Subject: Loading gantry for pairs of laser cutters

Hello,

We supply fibre laser cutters to job shops, mostly in pairs. The cutters wait while someone cranes sheets onto them. We want a sheet loading gantry with a tower of thirteen drawers that stands between two cutters and feeds both. We expect to sell 40 a year.

Sheets measure up to 3000 x 1500 mm and weigh up to 500 kg. Each drawer must hold 3 t. New packs arrive by fork truck from the front, without pallets. The centres of the cutters' tables lie 4.8 m to either side of the tower's middle, 900 mm above the floor. Some tables lie along that line and some across it, so a sheet must go down either way. The floor in front of the line at both ends belongs to the tables. We need 50 m/min along the line and 10 m/min up and down, and every sheet must land within 2 mm of the one before.

The bay is 16 m long and 5.5 m deep, with 9 m clear height; the operator's panel may stand outside it. No piece may be longer than 6.5 m, because of the doors, and the machine should stay under 12 t without sheets, to travel on one lorry. The site gives 400 V three-phase for 15 kW of drives, and air at 6 bar. The halls are heated but full of metal dust.

It will be CE marked, and the site puts up the fence. Neither a stop nor a power cut may drop a sheet or a drawer.

Our works is a usual machine builder's: turning, welding, painting, sheet metal, milling on a 2 m table, sawing and laser cutting. Castings, forgings, mouldings, extrusions, gears, hydraulics and drives come from suppliers.

Regards,
Head of automation

**Design reasoning**

**Where the drawers go**

The sheet and the bay settle the layout. If the drawers come out end-on, a parked drawer and a drawn one need twice 3.2 m, which is more than the 5.5 m of depth. So the long side lies along the line and a drawer comes out over its 1760 mm depth. From the tower's rear soles to the front of the lift that makes 4.78 m.

I could give every shelf its own pull-out drive and let the head reach down. That means thirteen drives, and thirteen cantilevers of 3 t. One lift in front of the tower, with one puller on it, serves all shelves and puts every drawer under the same head.

A 3 t pack of full sheets is 3000 / (3 x 1.5 x 7850) = 85 mm high. It lies on 80 mm ribs. The drawer's rear tube, 120 x 60 x 4, sags about 13 mm if half the pack is spread along it, at about 150 MPa in S355. 80 + 85 + 13 = 178, so I pitch the shelves at 195 mm.

For the fork truck, twelve fixed pins stand under the lowered lift. They hold the pack 105 mm above the drawer's front, which leaves room for the forks. Then the drawer rises under the pack, and sloped stops lead it into a pocket of 3040 x 1540.

**The beam and its posts**

Front legs would stand among the tables, so the beam hangs on cantilever posts. Carriage, mast, head and sheet come to about 645 + 645 + 160 + 500 = 1950 kg, or 19 kN. On two posts 12.96 m apart, a 300 x 350 x 8 tube would sag about 22 mm. On four, the longest span is 5.585 m and the sag is 1.8 mm. An open section would be easier to bolt to, but the mast hangs 497 mm in front of the beam's middle and twists it, so I keep the closed tube.

The doors split the beam over the inner posts, and its longest length is 5.58 m. The inner posts' feet reach forward under the load. The end posts' feet must point back, and their four rear anchors hold about (19.1 kN x 1.36 m + 2.9 kN of beam x 1 m) / 1.25 m = 23 kN if one post takes the whole load.

No beam length fits a 2 m mill table. Each rail and rack therefore lies on a 4 mm bed of steel-filled epoxy, cast against a straightedge after the lengths are dowelled and bolted down. One rail lies on top and carries the weight. The other sits low on the front, where the overhang presses the carriage against it.

**The head's three axes**

Travel needs 1950 x 0.5 m/s² plus 2% friction, about 1.4 kN. A 2 kW servo through 15:1 gives about 90 N m, or 2.0 kN at a pinion of 45 mm radius. At 3000 rpm that is 57 m/min.

For the hoist, a telescopic mast would be lower but doubles the guides. A single mast peaks at 8.04 m, so 9 m allows it. It is a box of 15 and 6 mm plate. Lifting takes 13.4 kN. The 70:1 reducer is good for 650 N m, which is 16 kN at 40 mm radius, and the motor turns fast enough for 10.8 m/min. The 40 mm pinion shaft in 42CrMo4 sees about 14.3 kN x 45 mm, or 100 MPa in bending. Two 100 mm air cylinders and a 55 l receiver form a closed air spring that carries 3.7 kN with the mast up and 7.3 kN with it down. The drive still lifts everything if the air is lost, and its 20 N m brake holds 35 kN at the rack.

Both drives share one housing, shaft and coupling. Eighty housings a year pay for a pattern, so the housing is ductile iron, sand-cast. No other piece needs a pattern.

To turn a sheet, 500 x (3² + 1.5²) / 12 = 469 kg m² plus the head must swing on a 400 mm slewing ring. That takes about 230 N m, and the air-over-oil vane actuator gives 350. It stands inside the mast, and shock absorbers end the swing.

Twelve 150 mm cups at -75 kPa hold 15.9 kN against 4.9 kN. Load cells and a thickness sensor catch a double sheet.

**Lifting 3 t off-centre**

Lift, drawer and pack weigh about 3.9 t. With speeding up, that asks for 39.5 kN. A 7.5 kW gearmotor at 67:1 gives about 45 kN at 150 mm/s. It drives two 20B-2 chains at 20 kN each, against a strength of 170.

Chains stretch as the load rolls off, and then the tracks would no longer line up. So at each shelf a 40 mm bolt on either side shoots over a tooth on the column, and the lift sets down on both. Each bolt carries 19 kN, or 15 MPa in shear. Springs shoot the same bolts if a chain goes slack or the power fails.

The pack hangs about 1.02 m in front of those bolts. Over a roller spread of 520 mm, that puts 31.2 x 1.02 / (2 x 0.52) = 31 kN on each loaded track roller, before the lift's own weight. Hence the 450 HB wear strips on the columns.

The puller's round T-dogs pass upward through the drawers' hooks, so the lift's height selects the drawer. Parked rear rollers sit in 15° vees. The rear rollers carry 14.4 kN of a full drawer, so climbing out takes 14.4 kN x tan 15° = 3.9 kN, and with rolling and speeding up about 4.7 kN. The 1.5 kW worm gearmotor gives 5 kN.

**Making, wiring and building it**

At 40 machines a year, frames are sawn tube and laser-cut plate, welded. Seats for guide blocks, slewing ring and hub are milled after welding, on pieces that fit the table. Rails, racks, reducers, chains, track rollers and cylinders are bought, sealed where dust would reach their bearings.

Power, signals and air enter at a box on the third post. They climb it, follow a tray behind the beam and reach the carriage in a steel-sided energy chain, whose upper run can sag onto three rollers. The head's lines cross to the mast in a second chain and go down inside it. A third chain feeds the lift.

The tower stands first, with twelve drawers rolled in. Then come the pin table, left column, lift and right column, then the drive line, the chains and the last drawer. Posts, beam, beds, rails and carriage follow, then the mast, the drives and the head, and last the operator's pedestal. For service, the lift rests on its bolts, and its bronze guide pads are shimmed in place.

**Against the brief**

- Thirteen drawers of 3 t, sheets of 500 kg: met by the sums above for the drawer's tube, the chains and the cups. Not shown for the lift's track rollers: their load with the lift's own weight must be set against their static and life ratings. A pack may also stand only 92 mm high under the lift's light barrier, so 2500 x 1250 sheets stop at 2.3 t. The buyer must say whether that will do, or the shelves need more pitch.
- Tables at ±4.8 m and 900 mm: met. The head's centre covers -4.84 to +4.89 m between the limit switches, and the cups reach down to 764 mm at the buffer.
- Sheet along or across: met, with a 90° swing.
- 50 and 10 m/min: met, at 57 and 10.8.
- Bay: met. The length is 14.54 m with the carriage at the left end, where the energy chain's loop hangs 1.2 m past its tray. Depth is 4.78 m, or 5.25 m while a full sheet swings, and height 8.04 m.
- Longest piece 5.58 m: met. Mass about 11 t by estimate, without squaring stops and catches: to be weighed with them.
- Drives 2 + 4 + 7.5 + 1.5 = 15 kW: met.
- Air at 6 bar: met for pressure, since the air spring needs 5 bar and the swivel gives its 350 N m at 6. The inlet counts on 1.5 m³/min, which the site has yet to confirm.
- Floor for the tables: met, since the end posts' feet point back.
- Metal dust: guides and rollers are sealed, but the chains and racks run open, so their wear is to be tested.
- CE marking: to be assessed together with the site's fence.
- 2 mm repeatability: not met. A 3000 x 1500 pack can lie 20 mm off either way in its pocket, so each sheet must be squared against fixed stops before it reaches the table. Where they fit, and what they cost in time and mass, has to be worked out. The rest is to be tested: a full sheet bends a post by about 1.3 mrad if that post takes it alone, which moves the cups about 1.6 mm at table height.
- Nothing drops: not met for a held sheet. Brakes and bolts hold mast and lift. How long the check valves hold vacuum without power is to be tested, but in a long cut they let go, so the head needs spring-closed catches that reach under every size of sheet, far enough that a thin one cannot sag out of them. Hoist and swing must be worked out again with their weight.

Three weak spots stay open. The puller has only 6% in hand out of the vee, on estimated friction, so a flatter vee or a slower worm gear must be worked out before release. The lift's rollers are heavily loaded and need the sum named above. The puller's bar also stands 0.3 m in front of a pack, so the fork truck, which drives in between the lift's arms, needs long forks and must carry 3 t at about 1.1 m. A truck rated for less would tip, so a yellow sign on the front end of each arm gives the driver that rating. A sign stops no truck, so the buyer must confirm that his customers have such trucks; if not, the bar has to move.

I have put neither the squaring stops nor the catches into the model that follows. Both hold up its release.

design.py (build123d, millimetres) builds the pieces and their assembly, and ends with product, the parts list, where each made piece names the folder of its shop programs. Its other words: bodies: what moves as one, the first standing still; joins: how the copies of a body hold; joints: a tree, each at 0 in the pose drawn; after: joints that move first; stops: copies that meet at the end of a range; loops: pins that close a linkage; couples: gears, screws, belts and cables; cables: drawn only; order: each copy with the way it comes from, and how far; show: about six seconds of the product at work; stands: false if it is held, hung or bolted down; mounted: what a wall, door or bench holds; along: threaded on before the wire is fixed; carries: the load of its use; yearly: how many are made in a year; spec: the ratings, loads, sizes and flows of such a product; drives: what moves each axis; tools: tool points with their payload; unit: two parts of one bought reducer or screw. Part 1 of 6:

FILE: design.py
"""Sheet loading gantry for two laser cutters, with a thirteen-drawer tower and its lift.

x runs along the beam from the middle of the tower, y from the line of the posts toward the laser tables, z up.
"""

from collections import defaultdict, namedtuple
from math import acos, ceil, cos, degrees, hypot, pi, radians, sin, sqrt, tan

from build123d import *


X, Y, Z = Vector(1, 0, 0), Vector(0, 1, 0), Vector(0, 0, 1)
SIDES = (-1, 1)
Tube = namedtuple("Tube", "w h wall r")
Slab = namedtuple("Slab", "w h t")
Brace = namedtuple("Brace", "reach angle")
Guide = namedtuple("Guide", "w h pitch holes screw seat block_w block_l height block_holes block_screw block_thread")
Gearing = namedtuple("Gearing", "module teeth width rack_teeth rack_holes rack_count hub")
Servo = namedtuple("Servo", "frame length pilot circle screw shaft shaft_length")
Chain = namedtuple("Chain", "pitch roller inner width plate teeth rows")
Carrier = namedtuple("Carrier", "w h link radius fixed_leg free_leg")
Roller = namedtuple("Roller", "d width stud length collar")
Insert = namedtuple("Insert", "d outside back front screw screw_at")


def grid(dx, dy, x=0, y=0):
    """The four corners of a rectangle about (x, y)."""
    return [(x + i * dx / 2, y + j * dy / 2) for i in SIDES for j in SIDES]


def ring(circle, count, start=45, x=0, y=0):
    """Points spaced evenly on a bolt circle about (x, y)."""
    return [(x + circle / 2 * cos(a), y + circle / 2 * sin(a)) for a in (radians(start + 360 * k / count) for k in range(count))]


# ISO metric threads: pitch, clearance hole, socket head, hexagon across flats and its height
PITCH = {6: 1, 8: 1.25, 10: 1.5, 12: 1.75, 16: 2, 20: 2.5}
CLEAR = {6: 6.6, 8: 9, 10: 11, 12: 13.5, 16: 17.5, 20: 22}
SOCKET_HEAD = {6: 10, 8: 13, 10: 16, 12: 18, 16: 24}
HEXAGON = {8: (13, 5.3), 10: (16, 6.4), 12: (18, 7.5), 16: (24, 10), 20: (30, 12.5), 24: (36, 15)}
WASHER = (13, 24, 2.5)  # ISO 7089 M12
KEYS = {40: (12, 8, 5, 3.3), 60: (18, 11, 7, 4.4)}  # DIN 6885 by shaft: width, height, depth in shaft and in hub
KEY_LENGTH = {40: 56, 60: 100}
CAP, PLUG_FLANGE = 6, 4
DOWEL = (10, 30)
DOWEL_SEAT, DOWEL_SLIP, PILOT_PLAY = DOWEL[0] - 0.03, DOWEL[0] + 0.05, 0.1

# Posts
POST = Tube(250, 250, 6, 12)
POST_X = (-6025, -2750, 2835, 6935)
POST_TOP = 4000
ARM_TIP = 1275
REAR_FOOT, FRONT_FOOT = 1270, 1925
KNEE, REAR_BRACE, FRONT_BRACE = Brace(775, 35), Brace(570, 57), Brace(900, 45)
SOLE = Slab(400, 300, 25)
SOLE_ANCHORS = grid(330, 180)
ANCHOR_HOLE = 26
SOLE_GUSSET = Slab(60, 90, 10)
ARM_PAD, BEAM_PAD = Slab(380, 300, 12), Slab(185, 300, 20)
PAD_BOLTS, PAD_DOWEL_Y = (320, 200), 50  # a dowel in each beam pad
FOOT_TOP = SOLE.t + POST.h
POST_LENGTH = POST_TOP - CAP - FOOT_TOP
ARM_LENGTH = ARM_TIP - CAP - POST.h / 2
REAR_FOOT_LENGTH, FRONT_FOOT_LENGTH = (reach + POST.h / 2 - 2 * CAP for reach in (REAR_FOOT, FRONT_FOOT))
DUCT, DUCT_Z, DUCT_LENGTH = Tube(50, 160, 3, 6), 1650, 2000
BASE_BOX, BASE_BOX_Z, BOX_SCREWS = Slab(200, 300, 150), 1350, grid(160, 340)
POST_EARTH, TOWER_EARTH = (60, -250), (50, -24)  # from the middles of the connector box and of the chain shelf

# Beam, in three lengths that meet over the inner posts
BEAM = Tube(300, 350, 8, 16)
BEAM_Y = ARM_TIP - BEAM.w / 2
BEAM_Z = POST_TOP + ARM_PAD.t + BEAM_PAD.t + BEAM.h / 2
BEAM_TOP, BEAM_BACK = BEAM_Z + BEAM.h / 2, BEAM_Y - BEAM.w / 2
BEAM_ENDS, SPLICE_GAP = (-6215, 7165), 2
BEAM_SPANS = [(BEAM_ENDS[0], POST_X[1] - SPLICE_GAP / 2), (POST_X[1] + SPLICE_GAP / 2, POST_X[2] - SPLICE_GAP / 2), (POST_X[2] + SPLICE_GAP / 2, BEAM_ENDS[1])]
SPLICE, SPLICE_BOLTS = Slab(300, 260, 12), grid(200, 180)
RAIL_STRIP, RACK_STRIP = (60, 16), (30, 16)  # bright drawn flats, welded on to a stretched wire, which takes out the tube's bow
# Neither a beam length nor the mast goes on the mill. So each rail and rack lies on a bed of steel-filled epoxy with a shoulder, cast against
# a levelled master straightedge to 0.02 mm; on the beam this is done across both splices, once it is bolted down and dowelled
BED, BED_LEDGE = 4, 7.5
BIG_GUIDE = Guide(45, 38, 105, 35, 12, 21, 86, 139, 70, 60, 10, 17)  # ISO 12090 size 45
SMALL_GUIDE = Guide(34, 29, 80, 46, 8, 17, 70, 112, 55, 50, 8, 12)  # ISO 12090 size 35
RAIL_COUNT, RAIL_MIDDLE = 3, 25
RAIL_LENGTH = BIG_GUIDE.pitch * BIG_GUIDE.holes
RAIL_START = RAIL_MIDDLE - RAIL_COUNT * RAIL_LENGTH / 2
TOP_RAIL_Y, FRONT_RAIL_Z = 1225, 4110
BED_TOP, BED_FRONT = BEAM_TOP + RAIL_STRIP[1] + BED, ARM_TIP + RAIL_STRIP[1] + BED
STOP_Y, STOP_REACH = 1095, 5425
STOP_BASE, STOP_UPRIGHT, STOP_RIB = Slab(230, 120, 15), Slab(120, 100, 20), Slab(170, 70, 10)
STOP_PAD = STOP_BASE._replace(t=20)
STOP_BOLTS = grid(120, 76, 135)
BIG_BUFFER, SMALL_BUFFER, BUFFER_HEIGHT = (63, 50, 12), (40, 35, 10), 67  # diameter, length, stud
FLAG, FLAG_Y = Slab(100, 45, 10), 1150
TRAVEL_FLAG, TRAVEL_TRIP = FLAG._replace(w=480), 150  # one switch slows the carriage 450 before the buffer, the other stops it 150 before
SENSOR_GAP, SENSOR_LENGTH = 3, 90

# Cable tray behind the beam, and the energy chains
TRAY, TRAY_START, TRAY_COUNT, TRAY_Y, TRAY_Z = Slab(180, 60, 3), -6150, 4, 840, 4200
TRAY_PITCH, TRAY_LENGTH, TRAY_SCREWS = 2320, 2316, (2280, 140)
SMALL_TUBE, STRONG_TUBE = Tube(80, 80, 4, 8), Tube(80, 80, 6, 12)
TRAY_BRACKET_LENGTH = BEAM_BACK - TRAY_Y + TRAY.w / 2
HORN_X, HORN_Y, HORN_Z, HORN_D, HORN_BEND, HORN_REACH = (-1950, 545, 3040), 950, (4280, 4400), 25, 40, 220
HORN_FOOT, SUPPORT_ROLLER = Slab(100, 50, 15), (70, 150)  # the rollers carry the long chain's upper run
TRAVEL_CARRIER = Carrier(120, 50, 90, 160, 4340, 2520)
HOIST_CARRIER = Carrier(50, 34, 50, 90, 1400, 70)  # it rolls in the gap between mast and balancer
LIFT_CARRIER = Carrier(76, 44, 60, 125, 1500, 260)
BOW_TUBE = Tube(80, 40, 2, 4)
BOW = Carrier(BOW_TUBE.w, BOW_TUBE.h, None, 170, 710, 310)
CARRIER_WALL, CARRIER_FLANGE, CARRIER_EAR = 7, 6, 12
TRAVEL_CARRIER_Z = TRAY_Z + TRAY.t + 0.5 + TRAVEL_CARRIER.h / 2 + 2 * TRAVEL_CARRIER.radius

# Carriage; its x is measured from the mast's middle
MAST_X = 125
CARRIAGE_HALF, CARRIAGE_PLATE, SEAT = 415, 25, 1
SADDLE_Z = BED_TOP + BIG_GUIDE.height - SEAT
SADDLE_TOP, SADDLE_BACK = SADDLE_Z + CARRIAGE_PLATE, 700
FRONT_Y = BED_FRONT + BIG_GUIDE.height - SEAT
FRONT_FACE, FRONT_BOTTOM, CARRIAGE_TOP = FRONT_Y + CARRIAGE_PLATE, 3880, 4892
TRAVEL_BLOCK_X, HOIST_RAIL_X, HOIST_BLOCK_Z = 300, 100, (3960, 4810)
SEAT_RUNOUT, SEAT_CORNER = 12, 9
CHEEK, CHEEK_KINK, CHEEK_SLOPE = 20, 4590, 64
CHEEK_RUN = (CARRIAGE_TOP - CHEEK_KINK) / tan(radians(CHEEK_SLOPE))
REAR_WALL = 12
COVER, COVER_FLAP, COVER_SCREW_Y = 3, 310, (1010, 1310)
COVER_WINDOW = (150, 220)
RECEIVER_D, RECEIVER_LENGTH, RECEIVER_AT = 330, 780, (-150, 520, 4580)
RECEIVER_BOLTS, RECEIVER_PORTS = grid(440, 44), (-30, 30, 90)
RECEIVER_FEET_Z = 4545
LUBRICATOR, LUBRICATOR_AT, LUBRICATOR_SCREWS = Slab(160, 150, 110), (1130, 4720), grid(184, 110)
JUNCTION_BOX, JUNCTION_AT, JUNCTION_SCREWS = Slab(280, 370, 250), (1180, 4710), grid(304, 300)
JUNCTION_ENTRY = (1130, 4590, 70)  # y, z, diameter
HOSE_HOLES, HOSE_Z, HOSE_HOLE = (-372, -310, 372), 4560, 36
REGULATOR, REGULATOR_AT, REGULATOR_SCREWS = Slab(70, 110, 90), (-270, 1040), [(0, -67), (0, 67)]
TRAVEL_SENSOR_X, HOIST_SENSOR = 150, (45, 4600)
LUG, LUG_HOLE = Slab(50, 46, 25), 24

# The two pinion drives share housing, shaft, coupling and bearing; z runs from the plate toward the reducer
TRAVEL_GEARING = Gearing(3, 30, 29, 216, 8, 5, 36)
HOIST_GEARING = Gearing(4, 20, 39, 80, 8, 3, 10)
BACKLASH, RACK_SEAT = 0.2, 9
TRAVEL_DRIVE_AT, HOIST_DRIVE_AT = (60, 1000), (245, 4740)
HOUSING_LENGTH, HOUSING_BASE, HOUSING_FLANGE, HOUSING_WAIST, HOUSING_BORE = 260, 238, 186, 110, 72
HOUSING_ROOM, HOUSING_WINDOW = (84, 40), (40, 205)  # diameter and z of the room for the coupling, and of the window for its screws
HOUSING_FOOT, HOUSING_HEAD, HOUSING_NOSE, NOSE_HOLE = 20, 25, 28, 113
HOUSING_BOLTS = (172, 124)  # a straight driver reaches them past flange and reducer
REDUCER_CIRCLE, REDUCER_PILOT, PILOT_DEPTH = 165, 130, 12
BEARING = (40, 80, 30.2)  # 3208, seats k5 and H7
BEARING_CAP, CAP_CIRCLE, CAP_BORE, CAP_THREAD = 5, 96, 70, 14
PINION_LENGTH, END_WASHER = 66, (55, 6)
SHAFT_COLLAR, SHAFT_TOP = 50, 175
CLAMP_D, CLAMP_Z, CLAMP_LENGTH = 77, 110, 135  # the coupling
SHAFT_BOTTOM = -HOUSING_NOSE - PINION_LENGTH + 1
PINION_KEYS, SHAFT_THREAD = (-61, 142), 26
PILOT_BORE, HOUSING_SLOT = REDUCER_PILOT + 0.04, 14  # the foot's holes are wide, so that the jack screw can set the backlash
JACK_BLOCK, JACK_AT, JACK_RISE = Slab(40, 30, 20), 127, 13
REDUCER_FLANGE, REDUCER_BARREL = Slab(142, 142, 15), 135
TRAVEL_REDUCER_LENGTH, HOIST_REDUCER_REACH, HOIST_REDUCER_RISE = 170, 304, 200
TRAVEL_RATIO, HOIST_RATIO = 15, 70
TRAVEL_SERVO = Servo(130, 255, 110, 145, 8, 22, 55)
HOIST_SERVO = Servo(180, 330, 114.3, 200, 12, 35, 79)
SERVO_FLANGE, SERVO_PLUG = 15, 28
PLUG_THREADS, PLUG_SPIGOT, PLUG_LENGTH = (23, 17), 8, 45  # on all four motors M23 x 1 for power and M17 x 1 for the encoder
INPUT_HUB, CLAMP_DROP, CLAMP_SEAT = 70, 18, 8
TRAVEL_RACK_START = MAST_X + TRAVEL_DRIVE_AT[0] - 551 * pi * TRAVEL_GEARING.module
HOIST_RACK_START = HOIST_DRIVE_AT[1] - 14 * pi * HOIST_GEARING.module

# Mast: a box of four plates with slanted ribs
MAST_W, MAST_DEPTH, MAST_TOP = 300, 350, 8000
MAST_BACK_T, MAST_WALL, MAST_CAP, MAST_CAP_LIP = 15, 6, 10, 6
HOIST_BED_Y = FRONT_FACE - SEAT + SMALL_GUIDE.height
MAST_BACK = HOIST_BED_Y + BED
LINE_Y = MAST_BACK + MAST_DEPTH / 2
MAST_FOOT, MAST_FOOT_Z, MAST_FOOT_BORE = Slab(960, 420, 25), 3705, 280
MAST_Z = MAST_FOOT_Z + MAST_FOOT.t
MAST_LENGTH, MAST_SIDE = MAST_TOP - MAST_CAP - MAST_Z, MAST_DEPTH - MAST_BACK_T - MAST_WALL
MAST_WINDOW, WINDOW_Z = 130, [4300 + 375 * k for k in range(10)]
HAND_HOLE_Z = 2 * WINDOW_Z[0] - WINDOW_Z[1]  # reaches the swivel's valve and switches
MAST_RIB, RIB_HOLE = Slab(MAST_W - 2 * MAST_WALL, 380, 4), 110
MAST_GUSSET = Slab(320, 100, 10)
RACK_WING = (198, 4550, 7620)  # its edge from the mast's middle, bottom, top
HOIST_RAIL_Z = 3840
HOIST_RANGE = (-2600, 40)
HOIST_BUFFER_Z = (3890, 4880)
CHAIN_ARM, CHAIN_ARM_Z, CHAIN_ARM_X, CHAIN_ARM_CAP = Tube(80, 100, 6, 12), 7340, (-570, 110), 3
CHAIN_ARM_SCREWS, KEY_HOLE, CABLE_HOLE = grid(160, 60), 12, 50
BOW_X, BOW_HOLE = -495, 34
MAST_SHELF, MAST_SHELF_Z = Slab(140, 60, 10), 6950  # the hoist chain hangs from it

# Air balancers, ISO 15552 bore 100
BALANCER_AT, BALANCER_Z, BALANCER_LENGTH = (350, 1545), 4200, 3000
BALANCER_CAP, BALANCER_BOSS, BALANCER_SCREWS = 115, 55, grid(89, 89)
BALANCER_SHELF, BALANCER_STAY, STAY_Z, SHELF_RIB = Slab(130, 230, 20), Slab(150, 240, 10), 4850, Slab(90, 200, 10)
BALANCER_SLOT = 30  # from the middle of a side to the slot for its nuts
FESTOON_Z, FESTOON_CLAMP = 5560, 25  # hose and cable for the head leave the carriage at the middle of the stroke
BRACKET_LENGTH, BRACKET_SCREWS = 70, [(0, -18), (0, 18)]  # the hoist chain's other end, on the left balancer
HOIST_CARRIER_END_Z = MAST_SHELF_Z - HOIST_CARRIER.fixed_leg + HOIST_CARRIER.free_leg

# Swivel
SWIVEL_PLATE, SWIVEL_EAR = Slab(420, 420, 15), 290  # mast to head: 420 square, eight M16, two dowels
DOWELS, SWIVEL_SCREWS = ([(s * 180, k * s * 125) for s in SIDES] for k in (1, -1))
RING_D, RING_RACE, RING_BORE, RING_HEIGHT, RING_STEP = 400, 310, 210, 45, 10
RING_OUTER_BOLTS, RING_INNER_BOLTS, RING_SEAT = ring(356, 8, 22.5), ring(250, 8, 22.5), 28
RING_RECESS, RING_ROOM = 2, 4  # milled seats, whose inner walls centre the rings
ACTUATOR_SCREWS, ACTUATOR_SQUARE, ACTUATOR_PILOT, ACTUATOR_TOP = ring(102, 4), 22, (70, 3), 280  # ISO 5211 F10
HUB_D, HUB_HEIGHT, HUB_SCREWS, HUB_SQUARE = 100, 38, ring(70, 4), ACTUATOR_SQUARE + 0.2
HUB_PILOT, HUB_LEAD = (96, 5), 5
SWIVEL_SWING, SWIVEL_HOSE, SWIVEL_HOSE_HOLE = 90, (-80, 0), 40
SWIVEL_STOP_R, SWIVEL_STOP_BACK = 260, 50
ABSORBER_BLOCK, SWIVEL_LUG, ABSORBER_DROP = Slab(50, 45, 20), Slab(40, 45, 20), 23
ABSORBER_D, ABSORBER_LENGTH = 25, 130
SWIVEL_PLATE_Z = MAST_FOOT_Z - SWIVEL_PLATE.t
RING_TOP = SWIVEL_PLATE_Z + RING_RECESS

# Head
HEAD_PLATE = Slab(640, 660, 15)
HEAD_TOP = RING_TOP - RING_HEIGHT - RING_STEP + RING_RECESS
HEAD_UNDER = HEAD_TOP - HEAD_PLATE.t
SPINE_Y, SPINE_LENGTH, SPINE_CAP = 290, 2400, 4
CUP_ARM, CUP_ARM_LENGTH = Tube(50, 50, 3, 6), 1300
LOAD_CELL, CELL_PAD, LOAD_CELLS = (60, 20), Slab(60, 70, 15), grid(520, 2 * SPINE_Y)  # they weigh the sheet
SPINE_TOP = HEAD_UNDER - LOAD_CELL[1] - CELL_PAD.t
CUP_ARM_Z = SPINE_TOP - SMALL_TUBE.h - CUP_ARM.h / 2
CUP_X, CUP_Y = (-1155, -385, 385, 1155), (-490, 0, 490)
CUP_D, CUP_HEIGHT, STEM_DROP, STEM_D, STEM_BODY = 150, 25, 70, 12, 20
STEM_BUSH, STEM_THREAD = (28, 3.5), 12  # the bush keeps the stem's nut from crushing the arm
PROBE_REACH, PROBE_Y, PROBE_ARM_LENGTH = 389, 590, 455  # nozzle and double sheet sensor ride on sprung stems like the cups
HEAD_BOX, HEAD_BOX_X, HEAD_BOX_SCREWS = Slab(110, 280, 70), 235, grid(70, 304)

# Tower
TOWER_TUBE, TOWER_BEAM, TOWER_SILL, TOWER_TIE = Tube(150, 150, 4, 8), Tube(150, 180, 5, 10), Tube(120, 120, 4, 8), Tube(120, 150, 4, 8)
TOWER_X, TOWER_Y, TOWER_HEIGHT = 1775, (-1800, 50), 3400
TOWER_MIDDLE, TOWER_INSIDE, TOWER_FRONT = sum(TOWER_Y) / 2, TOWER_X - TOWER_TUBE.w / 2, TOWER_Y[1] + TOWER_TUBE.h / 2
TOWER_RAIL_LENGTH, SILL_Z = TOWER_Y[1] - TOWER_Y[0] - TOWER_TUBE.h, 325
TOWER_SOLE, TOWER_ANCHORS = Slab(300, 300, SOLE.t), grid(230, 230)
TOWER_PAD, TOWER_FLANGE, TOWER_BOLTS = Slab(150, 240, 15), Slab(150, 240, 12), grid(100, 196)
TOWER_BEAM_Z = TOWER_HEIGHT + TOWER_FLANGE.t + TOWER_PAD.t + TOWER_BEAM.h / 2
TOWER_BEAM_HALF = 1945
SILL_HALF = TOWER_INSIDE - TOWER_PAD.t - TOWER_FLANGE.t
TOWER_GUSSET, UPRIGHT_GUSSET = Slab(120, 120, 10), Slab(85, 85, 8)
SHELVES, SHELF_PITCH, FIRST_SHELF = 13, 195, 870
TRACK, TRACK_LENGTH = Tube(100, 50, 4, 8), 1990
RUNNING_STRIP, STRIP_X, STRIP_OVERHANG = (30, 15), 1620, 5  # it spreads a roller's 8.4 kN over the tube's wall, and guides the flanged rollers
NOSE_LENGTH, NOSE_TAPER, NOSE_RAMP = 60, (45, 6), (12, 2)  # each strip leads a roller in, sideways and upward, at the gap between tower and lift
DETENT_STRIP_LENGTH, DETENT_DEPTH, DETENT_ANGLE, DETENT_ROOT = 100, 4, 15, 10  # a vee, in which a parked drawer centres itself from 15 mm either way
TRACK_RISE = 20  # the strip's top over the drawer's bottom
TRACK_END = TOWER_MIDDLE + TRACK_LENGTH / 2 + STRIP_OVERHANG
UPRIGHT_Z = FIRST_SHELF + TRACK_RISE - RUNNING_STRIP[1] - TRACK.h
UPRIGHT_LENGTH = TOWER_HEIGHT - TOWER_TUBE.h - UPRIGHT_Z
CARRIER_SHELF, CARRIER_SHELF_Z, LIFT_CARRIER_Y = Slab(130, 70, 10), 1930, 73
BARRIER_BRACKET, BARRIER_NUT = Slab(160, 40, 8), 30
REFLECTOR = Slab(40, 40, 6)

# Drawers; y is measured from the front face, z from the bottom
DRAWER_HALF, DRAWER_DEPTH, PARKED_Y = 1592, 1760, 60
DRAWER_FRONT, DRAWER_BACK, DRAWER_RIB, DRAWER_SIDE = Tube(60, 160, 4, 8), Tube(60, 120, 4, 8), Tube(40, 80, 3, 6), (20, 100)
# A light barrier's beam runs up the tower's face in line with the drawers' right sides, and sees any drawer that stands out by 8 mm or more
FACE_BARRIER = (DRAWER_HALF - DRAWER_SIDE[0] / 2, 68, 450)
DRAWER_RIB_X = (-1400, -700, 0, 700, 1400)
DRAWER_TUBE_LENGTH, DRAWER_RIB_LENGTH = 2 * (DRAWER_HALF - PLUG_FLANGE), DRAWER_DEPTH - DRAWER_FRONT.w - DRAWER_BACK.w
POCKET = (3040, 1540)  # 20 more than the largest EN 10029 plate; it keeps the pack under the head, and clear of the lift chains
STOP_THICKNESS, STOP_WALL, STOP_TIP = 10, 12, 4  # the stops' slopes lead in a pack that is set down 65 mm off, either way
PACK_STOP_REACH, SIDE_STOP_REACH = (DRAWER_DEPTH - POCKET[1]) / 2 - DRAWER_FRONT.w, DRAWER_HALF - DRAWER_SIDE[0] - POCKET[0] / 2
SIDE_STOP_Y = [-DRAWER_DEPTH / 2 + s * 500 for s in SIDES]
DRAWER_ROLLER, LIFT_ROLLER, ECCENTRIC = Roller(62, 29, 24, 49.5, 13.5), Roller(72, 29, 24, 51, 2), (28, 22)  # KR62 and NUKRE72
# The two rollers of the right side have flanges, and guide the drawer alone; its width and the tracks' may be 6 mm out a side
GUIDE_ROLLER, ROLLER_FLANGE = DRAWER_ROLLER._replace(width=41, length=43.5, collar=7.5), (74, 5)
WHEELBASE = 1440
DRAWER_ROLLER_Y = [TOWER_MIDDLE - PARKED_Y + s * WHEELBASE / 2 for s in SIDES]
DRAWER_ROLLER_Z = TRACK_RISE + DRAWER_ROLLER.d / 2
DETENT_Y, DETENT_DROP = PARKED_Y + DRAWER_ROLLER_Y[0], DETENT_DEPTH - DRAWER_ROLLER.d / 2 * (1 / cos(radians(DETENT_ANGLE)) - 1)
TRACK_STRIP_LENGTH = TRACK_END - NOSE_LENGTH - DETENT_Y - DETENT_STRIP_LENGTH / 2
HOOK, HOOK_X, HOOK_EYE = Slab(164, 78, 20), 1340, 35
DOG_D, DOG_LENGTH, DOG_CONE, DOG_NECK = 30, 100, 8, 24  # round, with coned ends, so that it leads itself into a hook
DOG_PLAY = (12, 8)  # across and along; flanges, guide pads and shoes take 3.5 of the first

# Lift columns and their drive
COLUMN, COLUMN_X, COLUMN_Y, COLUMN_TOP = Tube(120, 180, 6, 12), 1873, 550, 3785
COLUMN_INSIDE = COLUMN_X - COLUMN.w / 2
COLUMN_SOLE, COLUMN_ANCHORS, COLUMN_SOLE_Y = Slab(300, 500, SOLE.t), grid(230, 420), 600
WEAR_STRIP, WEAR_STRIP_LENGTH, WEAR_STRIP_X = (50, 12), 3360, 1829
COLUMN_HEAD, COLUMN_HEAD_Y, HEAD_WINDOW = Slab(340, 410, 25), 665, (92, 180)
HEAD_GUSSET = Slab(290, 170, 12)
COLUMN_LUG, COLUMN_LUG_HOLE = Slab(60, 75, 25), 51
LIFT_CHAIN = Chain(31.75, 19.05, 19.6, 77.5, 26, 13, (-18.2, 18.2))  # ISO 606 20B-2: 20 kN of its 170, and 33 MPa in its joints
PULL_CHAIN = Chain(19.05, 12.07, 11.7, 22.4, 16, 15, (0,))  # ISO 606 12B-1
LIFT_CHAIN_X, LIFT_SHAFT_Y, LIFT_SHAFT_D, IDLER_Z = 1885, 745, 60, 140
PILLOW_HEIGHT, PILLOW_SPREAD, PILLOW_BOLTS, PILLOW_FOOT = 70, 95, [(0, -92), (0, 92)], 25  # UCP212
LIFT_SHAFT_Z = COLUMN_TOP + COLUMN_HEAD.t + PILLOW_HEIGHT
COUPLING_X, COUPLING_D, COUPLING_LENGTH, STUB_END = (260, 1560), 140, 220, 2030
LINE_SHAFT_LENGTH, STUB_LENGTH = COUPLING_X[1] - COUPLING_X[0] - 2, STUB_END - COUPLING_X[1] - 1
KEY_INSET, SPROCKET_HUB, SPROCKET_SCREW_AT = 56, (95, 58), 49
PILLOW_INSERT, FLANGE_INSERT = Insert(60, 78, 25.4, 39.7, 10, 31), Insert(25, 34, 14.3, 19.8, 6, 15)  # UC212 and UC205
IDLER_PLATE, IDLER_SLOT = Slab(290, 200, 15), 50
TIE_LENGTH = COLUMN_Y - COLUMN.h / 2 - TOWER_PAD.t - TOWER_FLANGE.t - TOWER_FRONT
GEAR_BED, GEAR_BED_Y, GEAR_BOLTS, OUTRIGGER_X = Slab(320, 290, 20), 730, grid(280, 230), 80
OUTRIGGER_LENGTH = 900
LIFT_RATIO, PULL_RATIO = 67, 30
GEAR_BED_Z = TOWER_BEAM_Z + TOWER_BEAM.h / 2 + STRONG_TUBE.h

# Lift, as it stands
LIFT_LEVEL = 690  # the bottom of the drawer on it
TO_FIRST_SHELF = FIRST_SHELF - LIFT_LEVEL
LIFT_RANGE = (-125, TO_FIRST_SHELF + (SHELVES - 1) * SHELF_PITCH + 25)
LIFT_TRIP = 15  # the limit switch answers so far before each buffer
LIFT_ARM, LIFT_ARM_Y = Tube(150, 250, 6, 12), (135, 2760)
LIFT_INSIDE = TOWER_INSIDE - TRACK.w
LIFT_ARM_Z, LIFT_ARM_LENGTH = LIFT_LEVEL + TRACK_RISE - RUNNING_STRIP[1] - LIFT_ARM.h / 2, LIFT_ARM_Y[1] - LIFT_ARM_Y[0] - 2 * CAP
ARM_STRIP_LENGTH = 2210
CROSS_Y, CROSS_Z = (400, 1420, 2130), 500
LIFT_BEAM, LIFT_BEAM_Y = Tube(100, 200, 5, 10), 800  # it takes the 4.5 kN m with which the chains roll each arm inward, to 2 mrad
LIFT_BEAM_Z, LIFT_BEAM_HALF = LIFT_ARM_Z - (LIFT_ARM.h + LIFT_BEAM.h) / 2, LIFT_INSIDE + LIFT_ARM.w
LIFT_PLATE, LIFT_PLATE_AT = Slab(520, 630, 25), (615, 525)
LIFT_OUTSIDE = LIFT_BEAM_HALF + LIFT_PLATE.t
ROLLER_PLAY, ROLLER_SPREAD = 0.3, 520  # 0.6 in all, as in a rolled mast section; it is set on the eccentric collars where the column is thickest
LIFT_ROLLERS = grid(COLUMN.h + 2 * (WEAR_STRIP[1] + ROLLER_PLAY) + LIFT_ROLLER.d, ROLLER_SPREAD, COLUMN_Y - LIFT_PLATE_AT[0])
ROLLER_PAD, ROLLER_WINDOW = Slab(100, 100, 25), 60
GUIDE_PAD, GUIDE_PAD_Y, GUIDE_PAD_SCREWS = Slab(40, 100, 20), 493, [(0, -28), (0, 28)]  # 2 mm off the column
PAD_PACKER, PAD_SHIM = GUIDE_PAD._replace(t=12), GUIDE_PAD._replace(t=4)  # a pack of 0 to 8 shims is chosen at erection, and drawn as one
CHAIN_LUG, CHAIN_LUG_Y, CLEVIS, CLEVIS_BOLTS = Slab(180, 160, 20), 845, (134, 140), grid(106, 100)
# A bolt on each side rests on a tooth of the column's ladder while a drawer crosses, so that the chains' stretch does not count. Springs shoot
# both bolts when a chain goes slack or the power fails, and they prop the lift for service
LOCK_AT, LOCK_D, LOCK_STROKE, LOCK_SPIGOT = (602, LIFT_BEAM_Z), 40, 30, (60, 30)
LOCK_FLANGE, LOCK_BODY, LOCK_SCREWS, LOCK_PLUNGER = Slab(90, 90, 20), (70, 190), grid(66, 66), Slab(44, 44, 20)
LADDER_Y, LADDER_SPINE, LADDER_TOOTH = 523, 25, Slab(80, 60, 25)
LIMIT_SENSOR, SHELF_SENSOR = (535, LIFT_BEAM_Z), (LOCK_AT[0], 275)  # one loses the ladder's spine at both ends, one sees the tooth under the bolt
PACK_BARRIER, BARRIER_EAR = (780, LIFT_LEVEL + 172), 50  # its beam crosses the lift, and stops a pack that would not pass under the next drawer
LIFT_BOX_X = 1350
TRUCK_SIGN = Slab(130, 200, 2)  # on the front end of each arm, since a truck too weak for 3 t at 1.1 m would tip
CARRIER_ARM, CARRIER_ARM_Z, CARRIER_ARM_SCREWS = Slab(210, 80, 10), 640, (-25, 25)

# Drawer puller
PULL_STROKE, OVERRUN = 2440, 20  # the dogs' play and 12 mm to spare at each end
PULL_CHAIN_X, PULL_Y, PULL_Z, PULL_SHAFT_D = 1530, (175, 2775), 600, 25
BEARING_PAD, PULL_GEAR_X = Slab(70, 130, 20), 1150
PULL_SHAFT_HALF, CROSS_PIN, PULL_HUB = LIFT_INSIDE - BEARING_PAD.t - 3, 8, 50
WORM_PINS, SPROCKET_PIN = (-70, 90), -26  # pins for keys, since the shaft is longer than the mill's table
PULL_PIN_X = [*[PULL_GEAR_X + x for x in WORM_PINS], *[s * (PULL_CHAIN_X + SPROCKET_PIN) for s in SIDES]]
SLIDEWAY, SLIDEWAY_Z, SLIDEWAY_EAR = (115, 12), 668, (25, 15)  # greased by hand, like the chains
SHOE, SHOE_X, SHOE_Z, SHOE_PLAY, SHOE_SIDE_PLAY = Slab(54, 160, 56), 1455, 634, 0.3, 1
SHOE_SCREWS, LINK_SCREWS = [(14, -20), (14, 20)], [(43, 12), (57, 12)]  # the link stays 55 from both sprockets' axes
SHOE_HOME = 200
SHOE_Y = SHOE_HOME + PULL_STROKE
PULL_BAR, BAR_TAB, BAR_TAB_X, BAR_TAB_Y = Slab(2 * (SHOE_X + SHOE.w), 70, HOOK.t), 20, 1585, 25  # the home and the out switch see the tab
FLANGE_BOLTS, FLANGE_FOOT, FLANGE_MIDDLE = [(0, -49.5), (0, 49.5)], 16, 16  # UCFL205
IDLER_PAD, IDLER_PAD_AT = Slab(190, 80, 15), 120  # measured back from the idler's axis, like the next
TAKE_UP, TAKE_UP_END, TAKE_UP_JACK, TAKE_UP_BOLTS, TAKE_UP_SLOT = Slab(180, 80, 20), 150, 165, [(55, 0), (115, 0)], (20, 15)
PULL_GEAR_WIDTH, PULL_GEAR_BOLTS = 112, ring(95, 4)
TORQUE_PLATE, TORQUE_FORK = Slab(250, 210, 10), 46
DRAWER_SENSOR, HOME_SENSOR = (1565, 2470), (1565, SHOE_HOME + BAR_TAB_Y)
SWITCH_BRACKET, SWITCH_BRACKET_X, SWITCH_RISE = Slab(50, 30, 8), 1630, 13

# Pin table, which lifts a pack off the lowered drawer
PIN_X, PIN_Y, PIN_D, PIN_TOP, PIN_SPIGOT = (-1230, -410, 410, 1230), (1170, 1730, 2290), 60, 845, 40
TABLE_Z, TABLE_LENGTH, PIN_TIP = 140, 2640, 20
TABLE_TIE_LENGTH, PIN_LENGTH = PIN_Y[1] - PIN_Y[0] - SMALL_TUBE.w, PIN_TOP - TABLE_Z + SMALL_TUBE.h / 2
FOOT_THREAD = 30

# Operator's pedestal
PEDESTAL_AT, PEDESTAL_TURN = (-5720, 5330), 25
PEDESTAL_BASE, PEDESTAL_FEET, POLE, POLE_LENGTH = Slab(450, 400, 15), grid(380, 330), (50, 3), 970
PEDESTAL_RISE, POLE_COLLAR, POLE_COLLAR_LENGTH = 35, (60.3, 5), 70  # it stands on four studs in the floor
DESK, DESK_Y, PEDESTAL_HOLE = Slab(640, 260, 6), 40, 20
CONSOLE, CONSOLE_NECK, CONSOLE_TILT, CONSOLE_SCREWS = Slab(560, 440, 70), Slab(260, 70, 50), 15, grid(220, 40)
SCREEN, SCREEN_Z, BUTTON_X, BUTTON_Z = Slab(490, 310, 6), 255, (-205, -123, -41, 41, 123, 205), 52
SCREEN_ROOM, SCREEN_LAP, SCREEN_BED = 1.5, 12, 2  # the glass lies on a frame of foam tape
TERMINAL_ROOM, TERMINAL_WALL, BUTTON_BODY = Slab(450, 84, 44), 20, 40  # behind the buttons
HANDLE_D, HANDLE_SPAN, HANDLE_DROP, HANDLE_BEND, HANDLE_Y = 20, 420, 90, 40, 130

TRAVEL_RANGE = tuple(RAIL_MIDDLE + s * (STOP_REACH - CARRIAGE_HALF) - MAST_X for s in SIDES)


# ---------------------------------------------------------------- sketches and features that pieces share


def at(x=0, y=0, z=0, up=Z, right=None):
    """A place whose z points along up; on an upright face its y points to the sky."""
    if right is None:
        right = X if abs(up.Z) > 0.999 else Z.cross(up)
    return Location(Plane((x, y, z), right, up))


def on(face, points):
    return [face * Pos(*p) for p in points]


def hollow(tube):
    with BuildSketch() as s:
        RectangleRounded(tube.w, tube.h, tube.r)
        RectangleRounded(tube.w - 2 * tube.wall, tube.h - 2 * tube.wall, tube.r - tube.wall, mode=Mode.SUBTRACT)
    return s.sketch


def oblong(w, h, r=0, x=0, y=0):
    with BuildSketch() as s:
        with Locations((x, y)):
            RectangleRounded(w, h, r) if r else Rectangle(w, h)
    return s.sketch


def outline(*points):
    """A polygon, its corners taken anticlockwise."""
    area = sum(a[0] * b[1] - a[1] * b[0] for a, b in zip(points, points[1:] + points[:1]))
    with BuildSketch() as s:
        Polygon(*(points if area > 0 else points[::-1]), align=None)
    return s.sketch


def web(slab, nose=12):
    """A gusset with its square corner at the origin and both tips blunted."""
    return outline((0, 0), (slab.w, 0), (slab.w, nose), (nose, slab.h), (0, slab.h))


def block(x0, x1, y0, y1, z0, z1, mode=Mode.ADD):
    with Locations(((x0 + x1) / 2, (y0 + y1) / 2, (z0 + z1) / 2)):
        Box(abs(x1 - x0), abs(y1 - y0), abs(z1 - z0), mode=mode)


def barrel(d, z0, z1, places=(Location(),), mode=Mode.ADD):
    with Locations(*[p * Pos(0, 0, (z0 + z1) / 2) for p in places]):
        Cylinder(d / 2, abs(z1 - z0), mode=mode)


def bore(d, z0, z1, places=(Location(),)):
    barrel(d, z0, z1, places, Mode.SUBTRACT)


def drill(face, points, d, depth):
    """Holes into a face whose z points out of the piece."""
    if points:
        bore(d, -depth, 0, on(face, points))


def tap_blind(face, points, d, depth):
    drill(face, points, d, depth)
    drill(face, points, round(d - PITCH[d] - 0.01, 1), depth + 3 * PITCH[d])


def turned(*profile, mode=Mode.ADD):
    """Revolves (radius, z) points about z."""
    revolve(Plane.XZ * outline(*profile), Axis.Z, mode=mode)


def hexagon(across_flats, z0, z1, mode=Mode.ADD):
    with BuildSketch() as s:
        RegularPolygon(across_flats / 2, 6, major_radius=False)
    extrude(Pos(0, 0, z0) * s.sketch, z1 - z0, dir=Z, mode=mode)


def key_outline(shaft):
    with BuildSketch() as s:
        SlotOverall(KEY_LENGTH[shaft], KEYS[shaft][0], rotation=90)
    return s.sketch


def key_seat(shaft, z):
    """The floor of a keyway on the +x side of a shaft along z."""
    return at(shaft / 2 - KEYS[shaft][2], 0, z, X)


def cut_keyways(shaft, places):
    for z in places:
        extrude(key_seat(shaft, z) * key_outline(shaft), KEYS[shaft][1], mode=Mode.SUBTRACT)


def keyed_bore(shaft, z0, z1):
    bore(shaft, z0, z1)
    block(0, shaft / 2 + KEYS[shaft][3], -KEYS[shaft][0] / 2, KEYS[shaft][0] / 2, z0, z1, Mode.SUBTRACT)


def sawn(tube, length):
    with BuildPart() as p:
        extrude(hollow(tube), length)
    return p.part


def end_cap(tube, thickness=CAP):
    with BuildPart() as p:
        extrude(oblong(tube.w, tube.h, tube.r), thickness)
    return p.part


def gusset(slab):
    with BuildPart() as p:
        extrude(web(slab), slab.t)
    return p.part


def drilled_plate(slab, *patterns, corner=0):
    """A plate about its middle, with patterns of (points, diameter) through it."""
    with BuildPart() as p:
        extrude(oblong(slab.w, slab.h, corner), slab.t)
        for points, d in patterns:
            drill(at(z=slab.t), points, d, slab.t)
    return p.part


# ---------------------------------------------------------------- posts


def make_post():
    return sawn(POST, POST_LENGTH)


def make_feed_post():
    with BuildPart() as p:
        extrude(hollow(POST), POST_LENGTH)
        drill(at(POST.w / 2, 0, BASE_BOX_Z - FOOT_TOP, X), [*BOX_SCREWS, POST_EARTH], 6, POST.wall)
    return p.part


def make_post_arm():
    return sawn(POST, ARM_LENGTH)


def make_rear_foot():
    return sawn(POST, REAR_FOOT_LENGTH)


def make_front_foot():
    return sawn(POST, FRONT_FOOT_LENGTH)


def brace_length(brace):
    """Along the middle of the tube, from the post's face."""
    a = radians(brace.angle)
    return brace.reach / cos(a) - POST.w / 2 * (tan(a) + 1 / tan(a))


def mitred(brace):
    a, length = radians(brace.angle), brace_length(brace)
    with BuildPart() as p:
        extrude(Pos(0, 0, -POST.w) * hollow(POST), length + 2 * POST.w)
        split(bisect_by=Plane((0, 0, 0), z_dir=(sin(a), 0, cos(a))))
        split(bisect_by=Plane((0, 0, length), z_dir=(cos(a), 0, -sin(a))))
    return p.part


def make_knee_brace():
    return mitred(KNEE)


def make_rear_brace():
    return mitred(REAR_BRACE)


def make_front_brace():
    return mitred(FRONT_BRACE)


def make_post_cap():
    return end_cap(POST)


def make_post_sole():
    return drilled_plate(SOLE, (SOLE_ANCHORS, ANCHOR_HOLE), corner=10)


def make_sole_gusset():
    return gusset(SOLE_GUSSET)


PAD_DOWELS = [(s * PAD_BOLTS[0] / 2, s * PAD_DOWEL_Y) for s in SIDES]


def make_arm_pad():
    return drilled_plate(ARM_PAD, (grid(*PAD_BOLTS), CLEAR[16]), (PAD_DOWELS, DOWEL_SLIP))


def make_pad_gusset():
    return gusset(Slab(ARM_PAD.w / 2 - POST.w / 2, SOLE_GUSSET.h, SOLE_GUSSET.t))


def make_cable_duct():
    return sawn(DUCT, DUCT_LENGTH)


# ---------------------------------------------------------------- beam


def stop_place(side):
    return at(RAIL_MIDDLE + side * (STOP_REACH + BIG_BUFFER[1]), STOP_Y, BEAM_TOP + STOP_PAD.t, right=side * X)


def beam_length(k):
    return BEAM_SPANS[k][1] - BEAM_SPANS[k][0] - 2 * CAP


def beam_tube(k):
    start, length = BEAM_SPANS[k][0] + CAP, beam_length(k)
    splices = [(z, x + post - start) for post in POST_X[1:3] for x, z in SPLICE_BOLTS]
    with BuildPart() as p:
        extrude(hollow(BEAM), length)
        drill(at(-BEAM.w / 2, up=-X), [h for h in splices if 0 < h[1] < length], 8, BEAM.wall)
    return p.part


def make_left_beam():
    return beam_tube(0)


def make_middle_beam():
    return beam_tube(1)


def make_right_beam():
    return beam_tube(2)


def make_beam_cap():
    return end_cap(BEAM)


BEAM_PAD_HOLES = [(PAD_BOLTS[0] / 2 - (ARM_PAD.w - BEAM_PAD.w) / 2, s * PAD_BOLTS[1] / 2) for s in SIDES]


def make_beam_pad():
    return drilled_plate(BEAM_PAD, (BEAM_PAD_HOLES, 16), ([(BEAM_PAD_HOLES[0][0], PAD_DOWEL_Y)], DOWEL_SEAT))


def make_splice_plate():
    return drilled_plate(SPLICE, (SPLICE_BOLTS, CLEAR[8]), corner=10)


def rail_holes(guide):
    return [((k + 0.5) * guide.pitch, 0) for k in range(guide.holes)]


def rack_length(g):
    return g.rack_teeth * pi * g.module


def rack_holes(g):
    """Measured from the rack's start and from its pitch line."""
    return [((k + 0.5) * rack_length(g) / g.rack_holes, g.width - g.module - 10) for k in range(g.rack_holes)]


def pitch_radius(g):
    return g.module * g.teeth / 2


RAIL_STARTS = [RAIL_START + k * RAIL_LENGTH for k in range(RAIL_COUNT + 1)]
RACK_STARTS = [TRAVEL_RACK_START + k * rack_length(TRAVEL_GEARING) for k in range(TRAVEL_GEARING.rack_count + 1)]
HOIST_RACK_STARTS = [HOIST_RACK_START + k * rack_length(HOIST_GEARING) for k in range(HOIST_GEARING.rack_count)]
RACK_STRIP_Y = 2 * TRAVEL_GEARING.module + RACK_STRIP[0] / 2  # from the pitch line; the strip stays 3 clear of the pinion's tips


def strip_span(k, starts):
    """The part of a rail or rack that lies on beam length k."""
    return max(BEAM_SPANS[k][0] + CAP, round(starts[0])), min(BEAM_SPANS[k][1] - CAP, round(starts[-1]))


def strip(k, section, starts, holes, thread, middle=0):
    x0, x1 = strip_span(k, starts)
    with BuildPart() as p:
        extrude(oblong(*section), x1 - x0)
        drill(at(y=section[1] / 2, up=Y), [(middle - y, s + x - x0) for s in starts[:-1] for x, y in holes if x0 < s + x < x1], thread, section[1])
    return p.part


def make_left_rail_strip():
    return strip(0, RAIL_STRIP, RAIL_STARTS, rail_holes(BIG_GUIDE), BIG_GUIDE.screw)


def make_middle_rail_strip():
    return strip(1, RAIL_STRIP, RAIL_STARTS, rail_holes(BIG_GUIDE), BIG_GUIDE.screw)


def make_right_rail_strip():
    return strip(2, RAIL_STRIP, RAIL_STARTS, rail_holes(BIG_GUIDE), BIG_GUIDE.screw)


def make_left_rack_strip():
    return strip(0, RACK_STRIP, RACK_STARTS, rack_holes(TRAVEL_GEARING), 8, RACK_STRIP_Y)


def make_middle_rack_strip():
    return strip(1, RACK_STRIP, RACK_STARTS, rack_holes(TRAVEL_GEARING), 8, RACK_STRIP_Y)


def make_right_rack_strip():
    return strip(2, RACK_STRIP, RACK_STARTS, rack_holes(TRAVEL_GEARING), 8, RACK_STRIP_Y)


def stop_plate(slab, d):
    with BuildPart() as p:
        extrude(oblong(slab.w, slab.h, x=slab.w / 2), slab.t)
        drill(at(z=slab.t), STOP_BOLTS, d, slab.t)
    return p.part


def make_stop_pad():
    return stop_plate(STOP_PAD, 12)


def make_stop_base():
    return stop_plate(STOP_BASE, CLEAR[12])


def make_stop_upright():
    return drilled_plate(STOP_UPRIGHT, ([(0, BUFFER_HEIGHT - STOP_UPRIGHT.h / 2)], BIG_BUFFER[2]))


def make_stop_rib():
    return gusset(STOP_RIB)


def make_switch_flag():
    return drilled_plate(FLAG)


def make_travel_flag():
    return drilled_plate(TRAVEL_FLAG)


TRAY_BRACKET_HOLES = grid(TRAY_PITCH - TRAY_SCREWS[0], TRAY_SCREWS[1], 0, TRAY.w / 2)


def make_tray_bracket():
    with BuildPart() as p:
        extrude(hollow(STRONG_TUBE), TRAY_BRACKET_LENGTH)
        drill(at(y=STRONG_TUBE.h / 2, up=Y), TRAY_BRACKET_HOLES, 6, STRONG_TUBE.wall)
    return p.part


def make_cable_tray():
    with BuildPart() as p:
        with BuildSketch(Plane.YZ):
            add(oblong(TRAY.w, 2 * TRAY.h, 2 * TRAY.t, y=TRAY.h))
            add(oblong(TRAY.w - 2 * TRAY.t, 2 * (TRAY.h - TRAY.t), TRAY.t, y=TRAY.h), mode=Mode.SUBTRACT)
            add(oblong(TRAY.w, TRAY.h, y=TRAY.h / 2), mode=Mode.INTERSECT)
        extrude(amount=TRAY_LENGTH / 2, both=True)
        drill(at(z=TRAY.t), grid(*TRAY_SCREWS), CLEAR[6], TRAY.t)
    return p.part


def make_chain_horn():
    """From its foot; it reaches over the tray toward +x."""
    rise = HORN_Z[1] - HORN_Z[0]
    with BuildPart() as p:
        with BuildLine():
            FilletPolyline((0, 0, 0), (0, 0, rise), (HORN_REACH, 0, rise), radius=HORN_BEND)
        with BuildSketch():
            Circle(HORN_D / 2)
        sweep()
    return p.part


def make_horn_foot():
    return drilled_plate(HORN_FOOT)


# ---------------------------------------------------------------- carriage

# Each plate is measured from the mast's middle and from its own back or bottom edge.
SADDLE_BLOCKS = [(s * TRAVEL_BLOCK_X, TOP_RAIL_Y - SADDLE_BACK) for s in SIDES]
FRONT_TRAVEL_BLOCKS = [(s * TRAVEL_BLOCK_X, FRONT_RAIL_Z - FRONT_BOTTOM) for s in SIDES]
FRONT_HOIST_BLOCKS = [(s * HOIST_RAIL_X, z - FRONT_BOTTOM) for s in SIDES for z in HOIST_BLOCK_Z]
BIG_SEAT = (BIG_GUIDE.block_l + 2 * SEAT_RUNOUT, BIG_GUIDE.block_w + 0.4)
SMALL_SEAT = (SMALL_GUIDE.block_w + 0.4, SMALL_GUIDE.block_l + 2 * SEAT_RUNOUT)
SADDLE_DRIVE = (TRAVEL_DRIVE_AT[0], TRAVEL_DRIVE_AT[1] - SADDLE_BACK)
SADDLE_DRIVE_BOLTS = grid(*HOUSING_BOLTS[::-1], *SADDLE_DRIVE)
FRONT_DRIVE = (HOIST_DRIVE_AT[0], HOIST_DRIVE_AT[1] - FRONT_BOTTOM)
SADDLE_SENSORS = [(s * TRAVEL_SENSOR_X, FLAG_Y - SADDLE_BACK) for s in SIDES]
FRONT_SENSORS = [(s * HOIST_SENSOR[0], HOIST_SENSOR[1] - FRONT_BOTTOM) for s in SIDES]


def block_screws(guide, blocks):
    return [p for x, y in blocks for p in grid(guide.block_holes, guide.block_holes, x, y)]


def mill_seats(z, size, blocks):
    for x, y in blocks:
        extrude(Pos(0, 0, z) * oblong(*size, SEAT_CORNER, x, y), SEAT, mode=Mode.SUBTRACT)


def make_saddle():
    depth, top = FRONT_Y - SADDLE_BACK, at(z=CARRIAGE_PLATE)
    with BuildPart() as p:
        extrude(oblong(2 * CARRIAGE_HALF, depth, y=depth / 2), CARRIAGE_PLATE)
        mill_seats(0, BIG_SEAT, SADDLE_BLOCKS)
        drill(top, block_screws(BIG_GUIDE, SADDLE_BLOCKS), CLEAR[10], CARRIAGE_PLATE)
        drill(top, [SADDLE_DRIVE], NOSE_HOLE, CARRIAGE_PLATE)
        drill(top, SADDLE_DRIVE_BOLTS, 12, CARRIAGE_PLATE)
        drill(top, SADDLE_SENSORS, 12, CARRIAGE_PLATE)
        drill(top, [(REGULATOR_AT[0] + x, REGULATOR_AT[1] + y - SADDLE_BACK) for x, y in REGULATOR_SCREWS], 6, CARRIAGE_PLATE)
    return p.part


def make_front_plate():
    height, back = CARRIAGE_TOP - FRONT_BOTTOM, at(z=CARRIAGE_PLATE)
    with BuildPart() as p:
        extrude(oblong(2 * CARRIAGE_HALF, height, y=height / 2), CARRIAGE_PLATE)
        mill_seats(0, SMALL_SEAT, FRONT_HOIST_BLOCKS)
        mill_seats(CARRIAGE_PLATE - SEAT, BIG_SEAT, FRONT_TRAVEL_BLOCKS)
        drill(back, block_screws(SMALL_GUIDE, FRONT_HOIST_BLOCKS), CLEAR[8], CARRIAGE_PLATE)
        drill(back, block_screws(BIG_GUIDE, FRONT_TRAVEL_BLOCKS), CLEAR[10], CARRIAGE_PLATE)
        drill(back, [FRONT_DRIVE], NOSE_HOLE, CARRIAGE_PLATE)
        drill(back, grid(*HOUSING_BOLTS, *FRONT_DRIVE), 12, CARRIAGE_PLATE)
        drill(back, FRONT_SENSORS, 12, CARRIAGE_PLATE)
        drill(back, [(x, HOSE_Z - FRONT_BOTTOM) for x in HOSE_HOLES], HOSE_HOLE, CARRIAGE_PLATE)
    return p.part


def on_cheek(centre, points=((0, 0),)):
    return [(centre[0] + y - SADDLE_BACK, centre[1] + z - SADDLE_TOP) for y, z in points]


def cheek_blank():
    depth, height = FRONT_Y - SADDLE_BACK, CARRIAGE_TOP - SADDLE_TOP
    with BuildSketch() as s:
        Polygon((0, 0), (depth, 0), (depth, height), (CHEEK_RUN, height), (0, CHEEK_KINK - SADDLE_TOP), align=None)
        fillet(s.vertices().group_by(Axis.Y)[-1].sort_by(Axis.X)[0], 4 * COVER)
    extrude(s.sketch, CHEEK)
    tap_blind(at(0, height, CHEEK / 2, Y), [(SADDLE_BACK - y, 0) for y in COVER_SCREW_Y], 6, 12)

def carrier_screws(carrier):
    return [(s * (carrier.w / 2 + CARRIER_EAR), 0) for s in SIDES]


def make_left_cheek():
    chain = (TRAY_Y, TRAVEL_CARRIER_Z)
    with BuildPart() as p:
        cheek_blank()
        extrude(oblong(TRAVEL_CARRIER.w - 2 * CARRIER_WALL, TRAVEL_CARRIER.h - 2 * CARRIER_WALL, 10, *on_cheek(chain)[0]), CHEEK, mode=Mode.SUBTRACT)
        drill(at(z=CHEEK), on_cheek(chain, carrier_screws(TRAVEL_CARRIER)) + on_cheek(LUBRICATOR_AT, LUBRICATOR_SCREWS), 6, CHEEK)
        drill(at(z=CHEEK), on_cheek(LUBRICATOR_AT), HOSE_HOLE, CHEEK)
    return p.part


def make_right_cheek():
    with BuildPart() as p:
        cheek_blank()
        drill(at(z=CHEEK), on_cheek(JUNCTION_AT, JUNCTION_SCREWS), 6, CHEEK)
        drill(at(z=CHEEK), on_cheek(JUNCTION_ENTRY), JUNCTION_ENTRY[2], CHEEK)
    return p.part


def make_rear_wall():
    height, y = CHEEK_KINK - SADDLE_TOP, RECEIVER_FEET_Z - SADDLE_TOP
    with BuildPart() as p:
        extrude(oblong(2 * (CARRIAGE_HALF - CHEEK), height, y=height / 2), REAR_WALL)
        drill(at(RECEIVER_AT[0], y, REAR_WALL), RECEIVER_BOLTS, CLEAR[10], REAR_WALL)
        drill(at(RECEIVER_AT[0], y, REAR_WALL), [(x, 0) for x in RECEIVER_PORTS], HOSE_HOLE, REAR_WALL)
    return p.part


# The cover is measured from its bend, on its underside.
COVER_Y = SADDLE_BACK + CHEEK_RUN
COVER_DEPTH = FRONT_FACE - COVER_Y
COVER_NOTCH = (HOIST_DRIVE_AT[0] - HOIST_SERVO.frame / 2 - 10, 60)
COVER_HOLES = [(s * (CARRIAGE_HALF - CHEEK / 2), y - COVER_Y) for s in SIDES for y in COVER_SCREW_Y]
COVER_WINDOW_AT = (TRAVEL_DRIVE_AT[0], TRAVEL_DRIVE_AT[1] - COVER_Y + (COVER_WINDOW[1] - COVER_WINDOW[0]) / 2)


def make_carriage_cover():
    a = radians(CHEEK_SLOPE)
    tip, mitre = (-COVER_FLAP * cos(a), -COVER_FLAP * sin(a)), -COVER * tan(a / 2)
    with BuildPart() as p:
        with BuildSketch(Plane.YZ) as s:
            Polygon((0, 0), (COVER_DEPTH, 0), (COVER_DEPTH, COVER), (mitre, COVER), (tip[0] - COVER * sin(a), tip[1] + COVER * cos(a)), tip, align=None)
            fillet(s.vertices().sort_by_distance((0, 0, 0))[0], COVER)
            fillet(s.vertices().sort_by_distance((mitre, COVER, 0))[0], 2 * COVER)
        extrude(amount=CARRIAGE_HALF, both=True)
        block(COVER_NOTCH[0], CARRIAGE_HALF, -COVER_FLAP, COVER_NOTCH[1], -COVER_FLAP, COVER, Mode.SUBTRACT)
        extrude(oblong(*COVER_WINDOW, 8, *COVER_WINDOW_AT), COVER, mode=Mode.SUBTRACT)
        drill(at(z=COVER), COVER_HOLES, CLEAR[6], COVER)
    return p.part


def make_jack_block():
    return drilled_plate(JACK_BLOCK, ([(0, JACK_RISE - JACK_BLOCK.h / 2)], 10))


def make_stop_lug():
    return drilled_plate(LUG, ([(0, LUG_HOLE - LUG.h / 2)], SMALL_BUFFER[2]))


BALANCER_REACH = BALANCER_AT[1] - FRONT_FACE


def make_balancer_shelf():
    with BuildPart() as p:
        extrude(oblong(BALANCER_SHELF.w, BALANCER_SHELF.h, y=BALANCER_SHELF.h / 2 - BALANCER_REACH), BALANCER_SHELF.t)
        drill(at(z=BALANCER_SHELF.t), [(0, 0)], BALANCER_BOSS + 1, BALANCER_SHELF.t)
        drill(at(z=BALANCER_SHELF.t), BALANCER_SCREWS, CLEAR[10], BALANCER_SHELF.t)
    return p.part


def make_shelf_rib():
    return gusset(SHELF_RIB)


def make_balancer_stay():
    with BuildPart() as p:
        extrude(oblong(BALANCER_STAY.w, BALANCER_STAY.h, y=BALANCER_STAY.h / 2 - BALANCER_REACH), BALANCER_STAY.t)
        extrude(oblong(BALANCER_CAP + 1, BALANCER_CAP + 1, 6), BALANCER_STAY.t, mode=Mode.SUBTRACT)
        drill(at(z=BALANCER_STAY.t), [(0, -BALANCER_REACH + CABLE_HOLE)], CABLE_HOLE, BALANCER_STAY.t)
    return p.part


# ---------------------------------------------------------------- pinion drives

BEARING_TOP = BEARING[2] - HOUSING_NOSE
CHAMFER = 1


HOUSING_WINDOW_FACE = at(0, -HOUSING_WAIST / 2, HOUSING_WINDOW[1], -Y)


def make_drive_housing():
    c, base, flange, waist, seat, pilot = CHAMFER, HOUSING_BASE / 2, HOUSING_FLANGE / 2, HOUSING_WAIST / 2, BEARING[1] / 2, PILOT_BORE / 2
    top, floor, room, step = HOUSING_LENGTH, HOUSING_LENGTH - PILOT_DEPTH - 1, HOUSING_ROOM[0] / 2, HOUSING_ROOM[1]
    with BuildPart() as p:
        turned((seat + c, -HOUSING_NOSE), (waist - c, -HOUSING_NOSE), (waist, c - HOUSING_NOSE), (waist, 0), (base - c, 0), (base, c),
               (base, HOUSING_FOOT), (waist, HOUSING_FOOT), (waist, top - HOUSING_HEAD), (flange, top - HOUSING_HEAD), (flange, top - c),
               (flange - c, top), (pilot + c, top), (pilot, top - c), (pilot, floor), (room, floor), (room, step), (HOUSING_BORE / 2, step - room + HOUSING_BORE / 2),
               (HOUSING_BORE / 2, BEARING_TOP), (seat, BEARING_TOP), (seat, c - HOUSING_NOSE))
        drill(at(z=HOUSING_FOOT), grid(*HOUSING_BOLTS), HOUSING_SLOT, HOUSING_FOOT)
        drill(at(z=HOUSING_FOOT), ring(REDUCER_CIRCLE, 4), CLEAR[16], HOUSING_FOOT)  # the reducer's screws and their driver pass
        drill(at(z=top), ring(REDUCER_CIRCLE, 4), CLEAR[10], HOUSING_HEAD)
        drill(HOUSING_WINDOW_FACE, [(0, 0)], HOUSING_WINDOW[0], waist)
        tap_blind(at(z=-HOUSING_NOSE, up=-Z), ring(CAP_CIRCLE, 4), 6, CAP_THREAD)
    return p.part


def make_pinion_shaft():
    c, r, collar = CHAMFER, BEARING[0] / 2, SHAFT_COLLAR / 2
    with BuildPart() as p:
        turned((0, SHAFT_BOTTOM), (r - c, SHAFT_BOTTOM), (r, SHAFT_BOTTOM + c), (r, BEARING_TOP), (collar, BEARING_TOP),
               (collar, CLAMP_Z), (r, CLAMP_Z), (r, SHAFT_TOP - c), (r - c, SHAFT_TOP), (0, SHAFT_TOP))
        cut_keyways(BEARING[0], PINION_KEYS)
        tap_blind(at(z=SHAFT_BOTTOM, up=-Z), [(0, 0)], 12, SHAFT_THREAD)
    return p.part
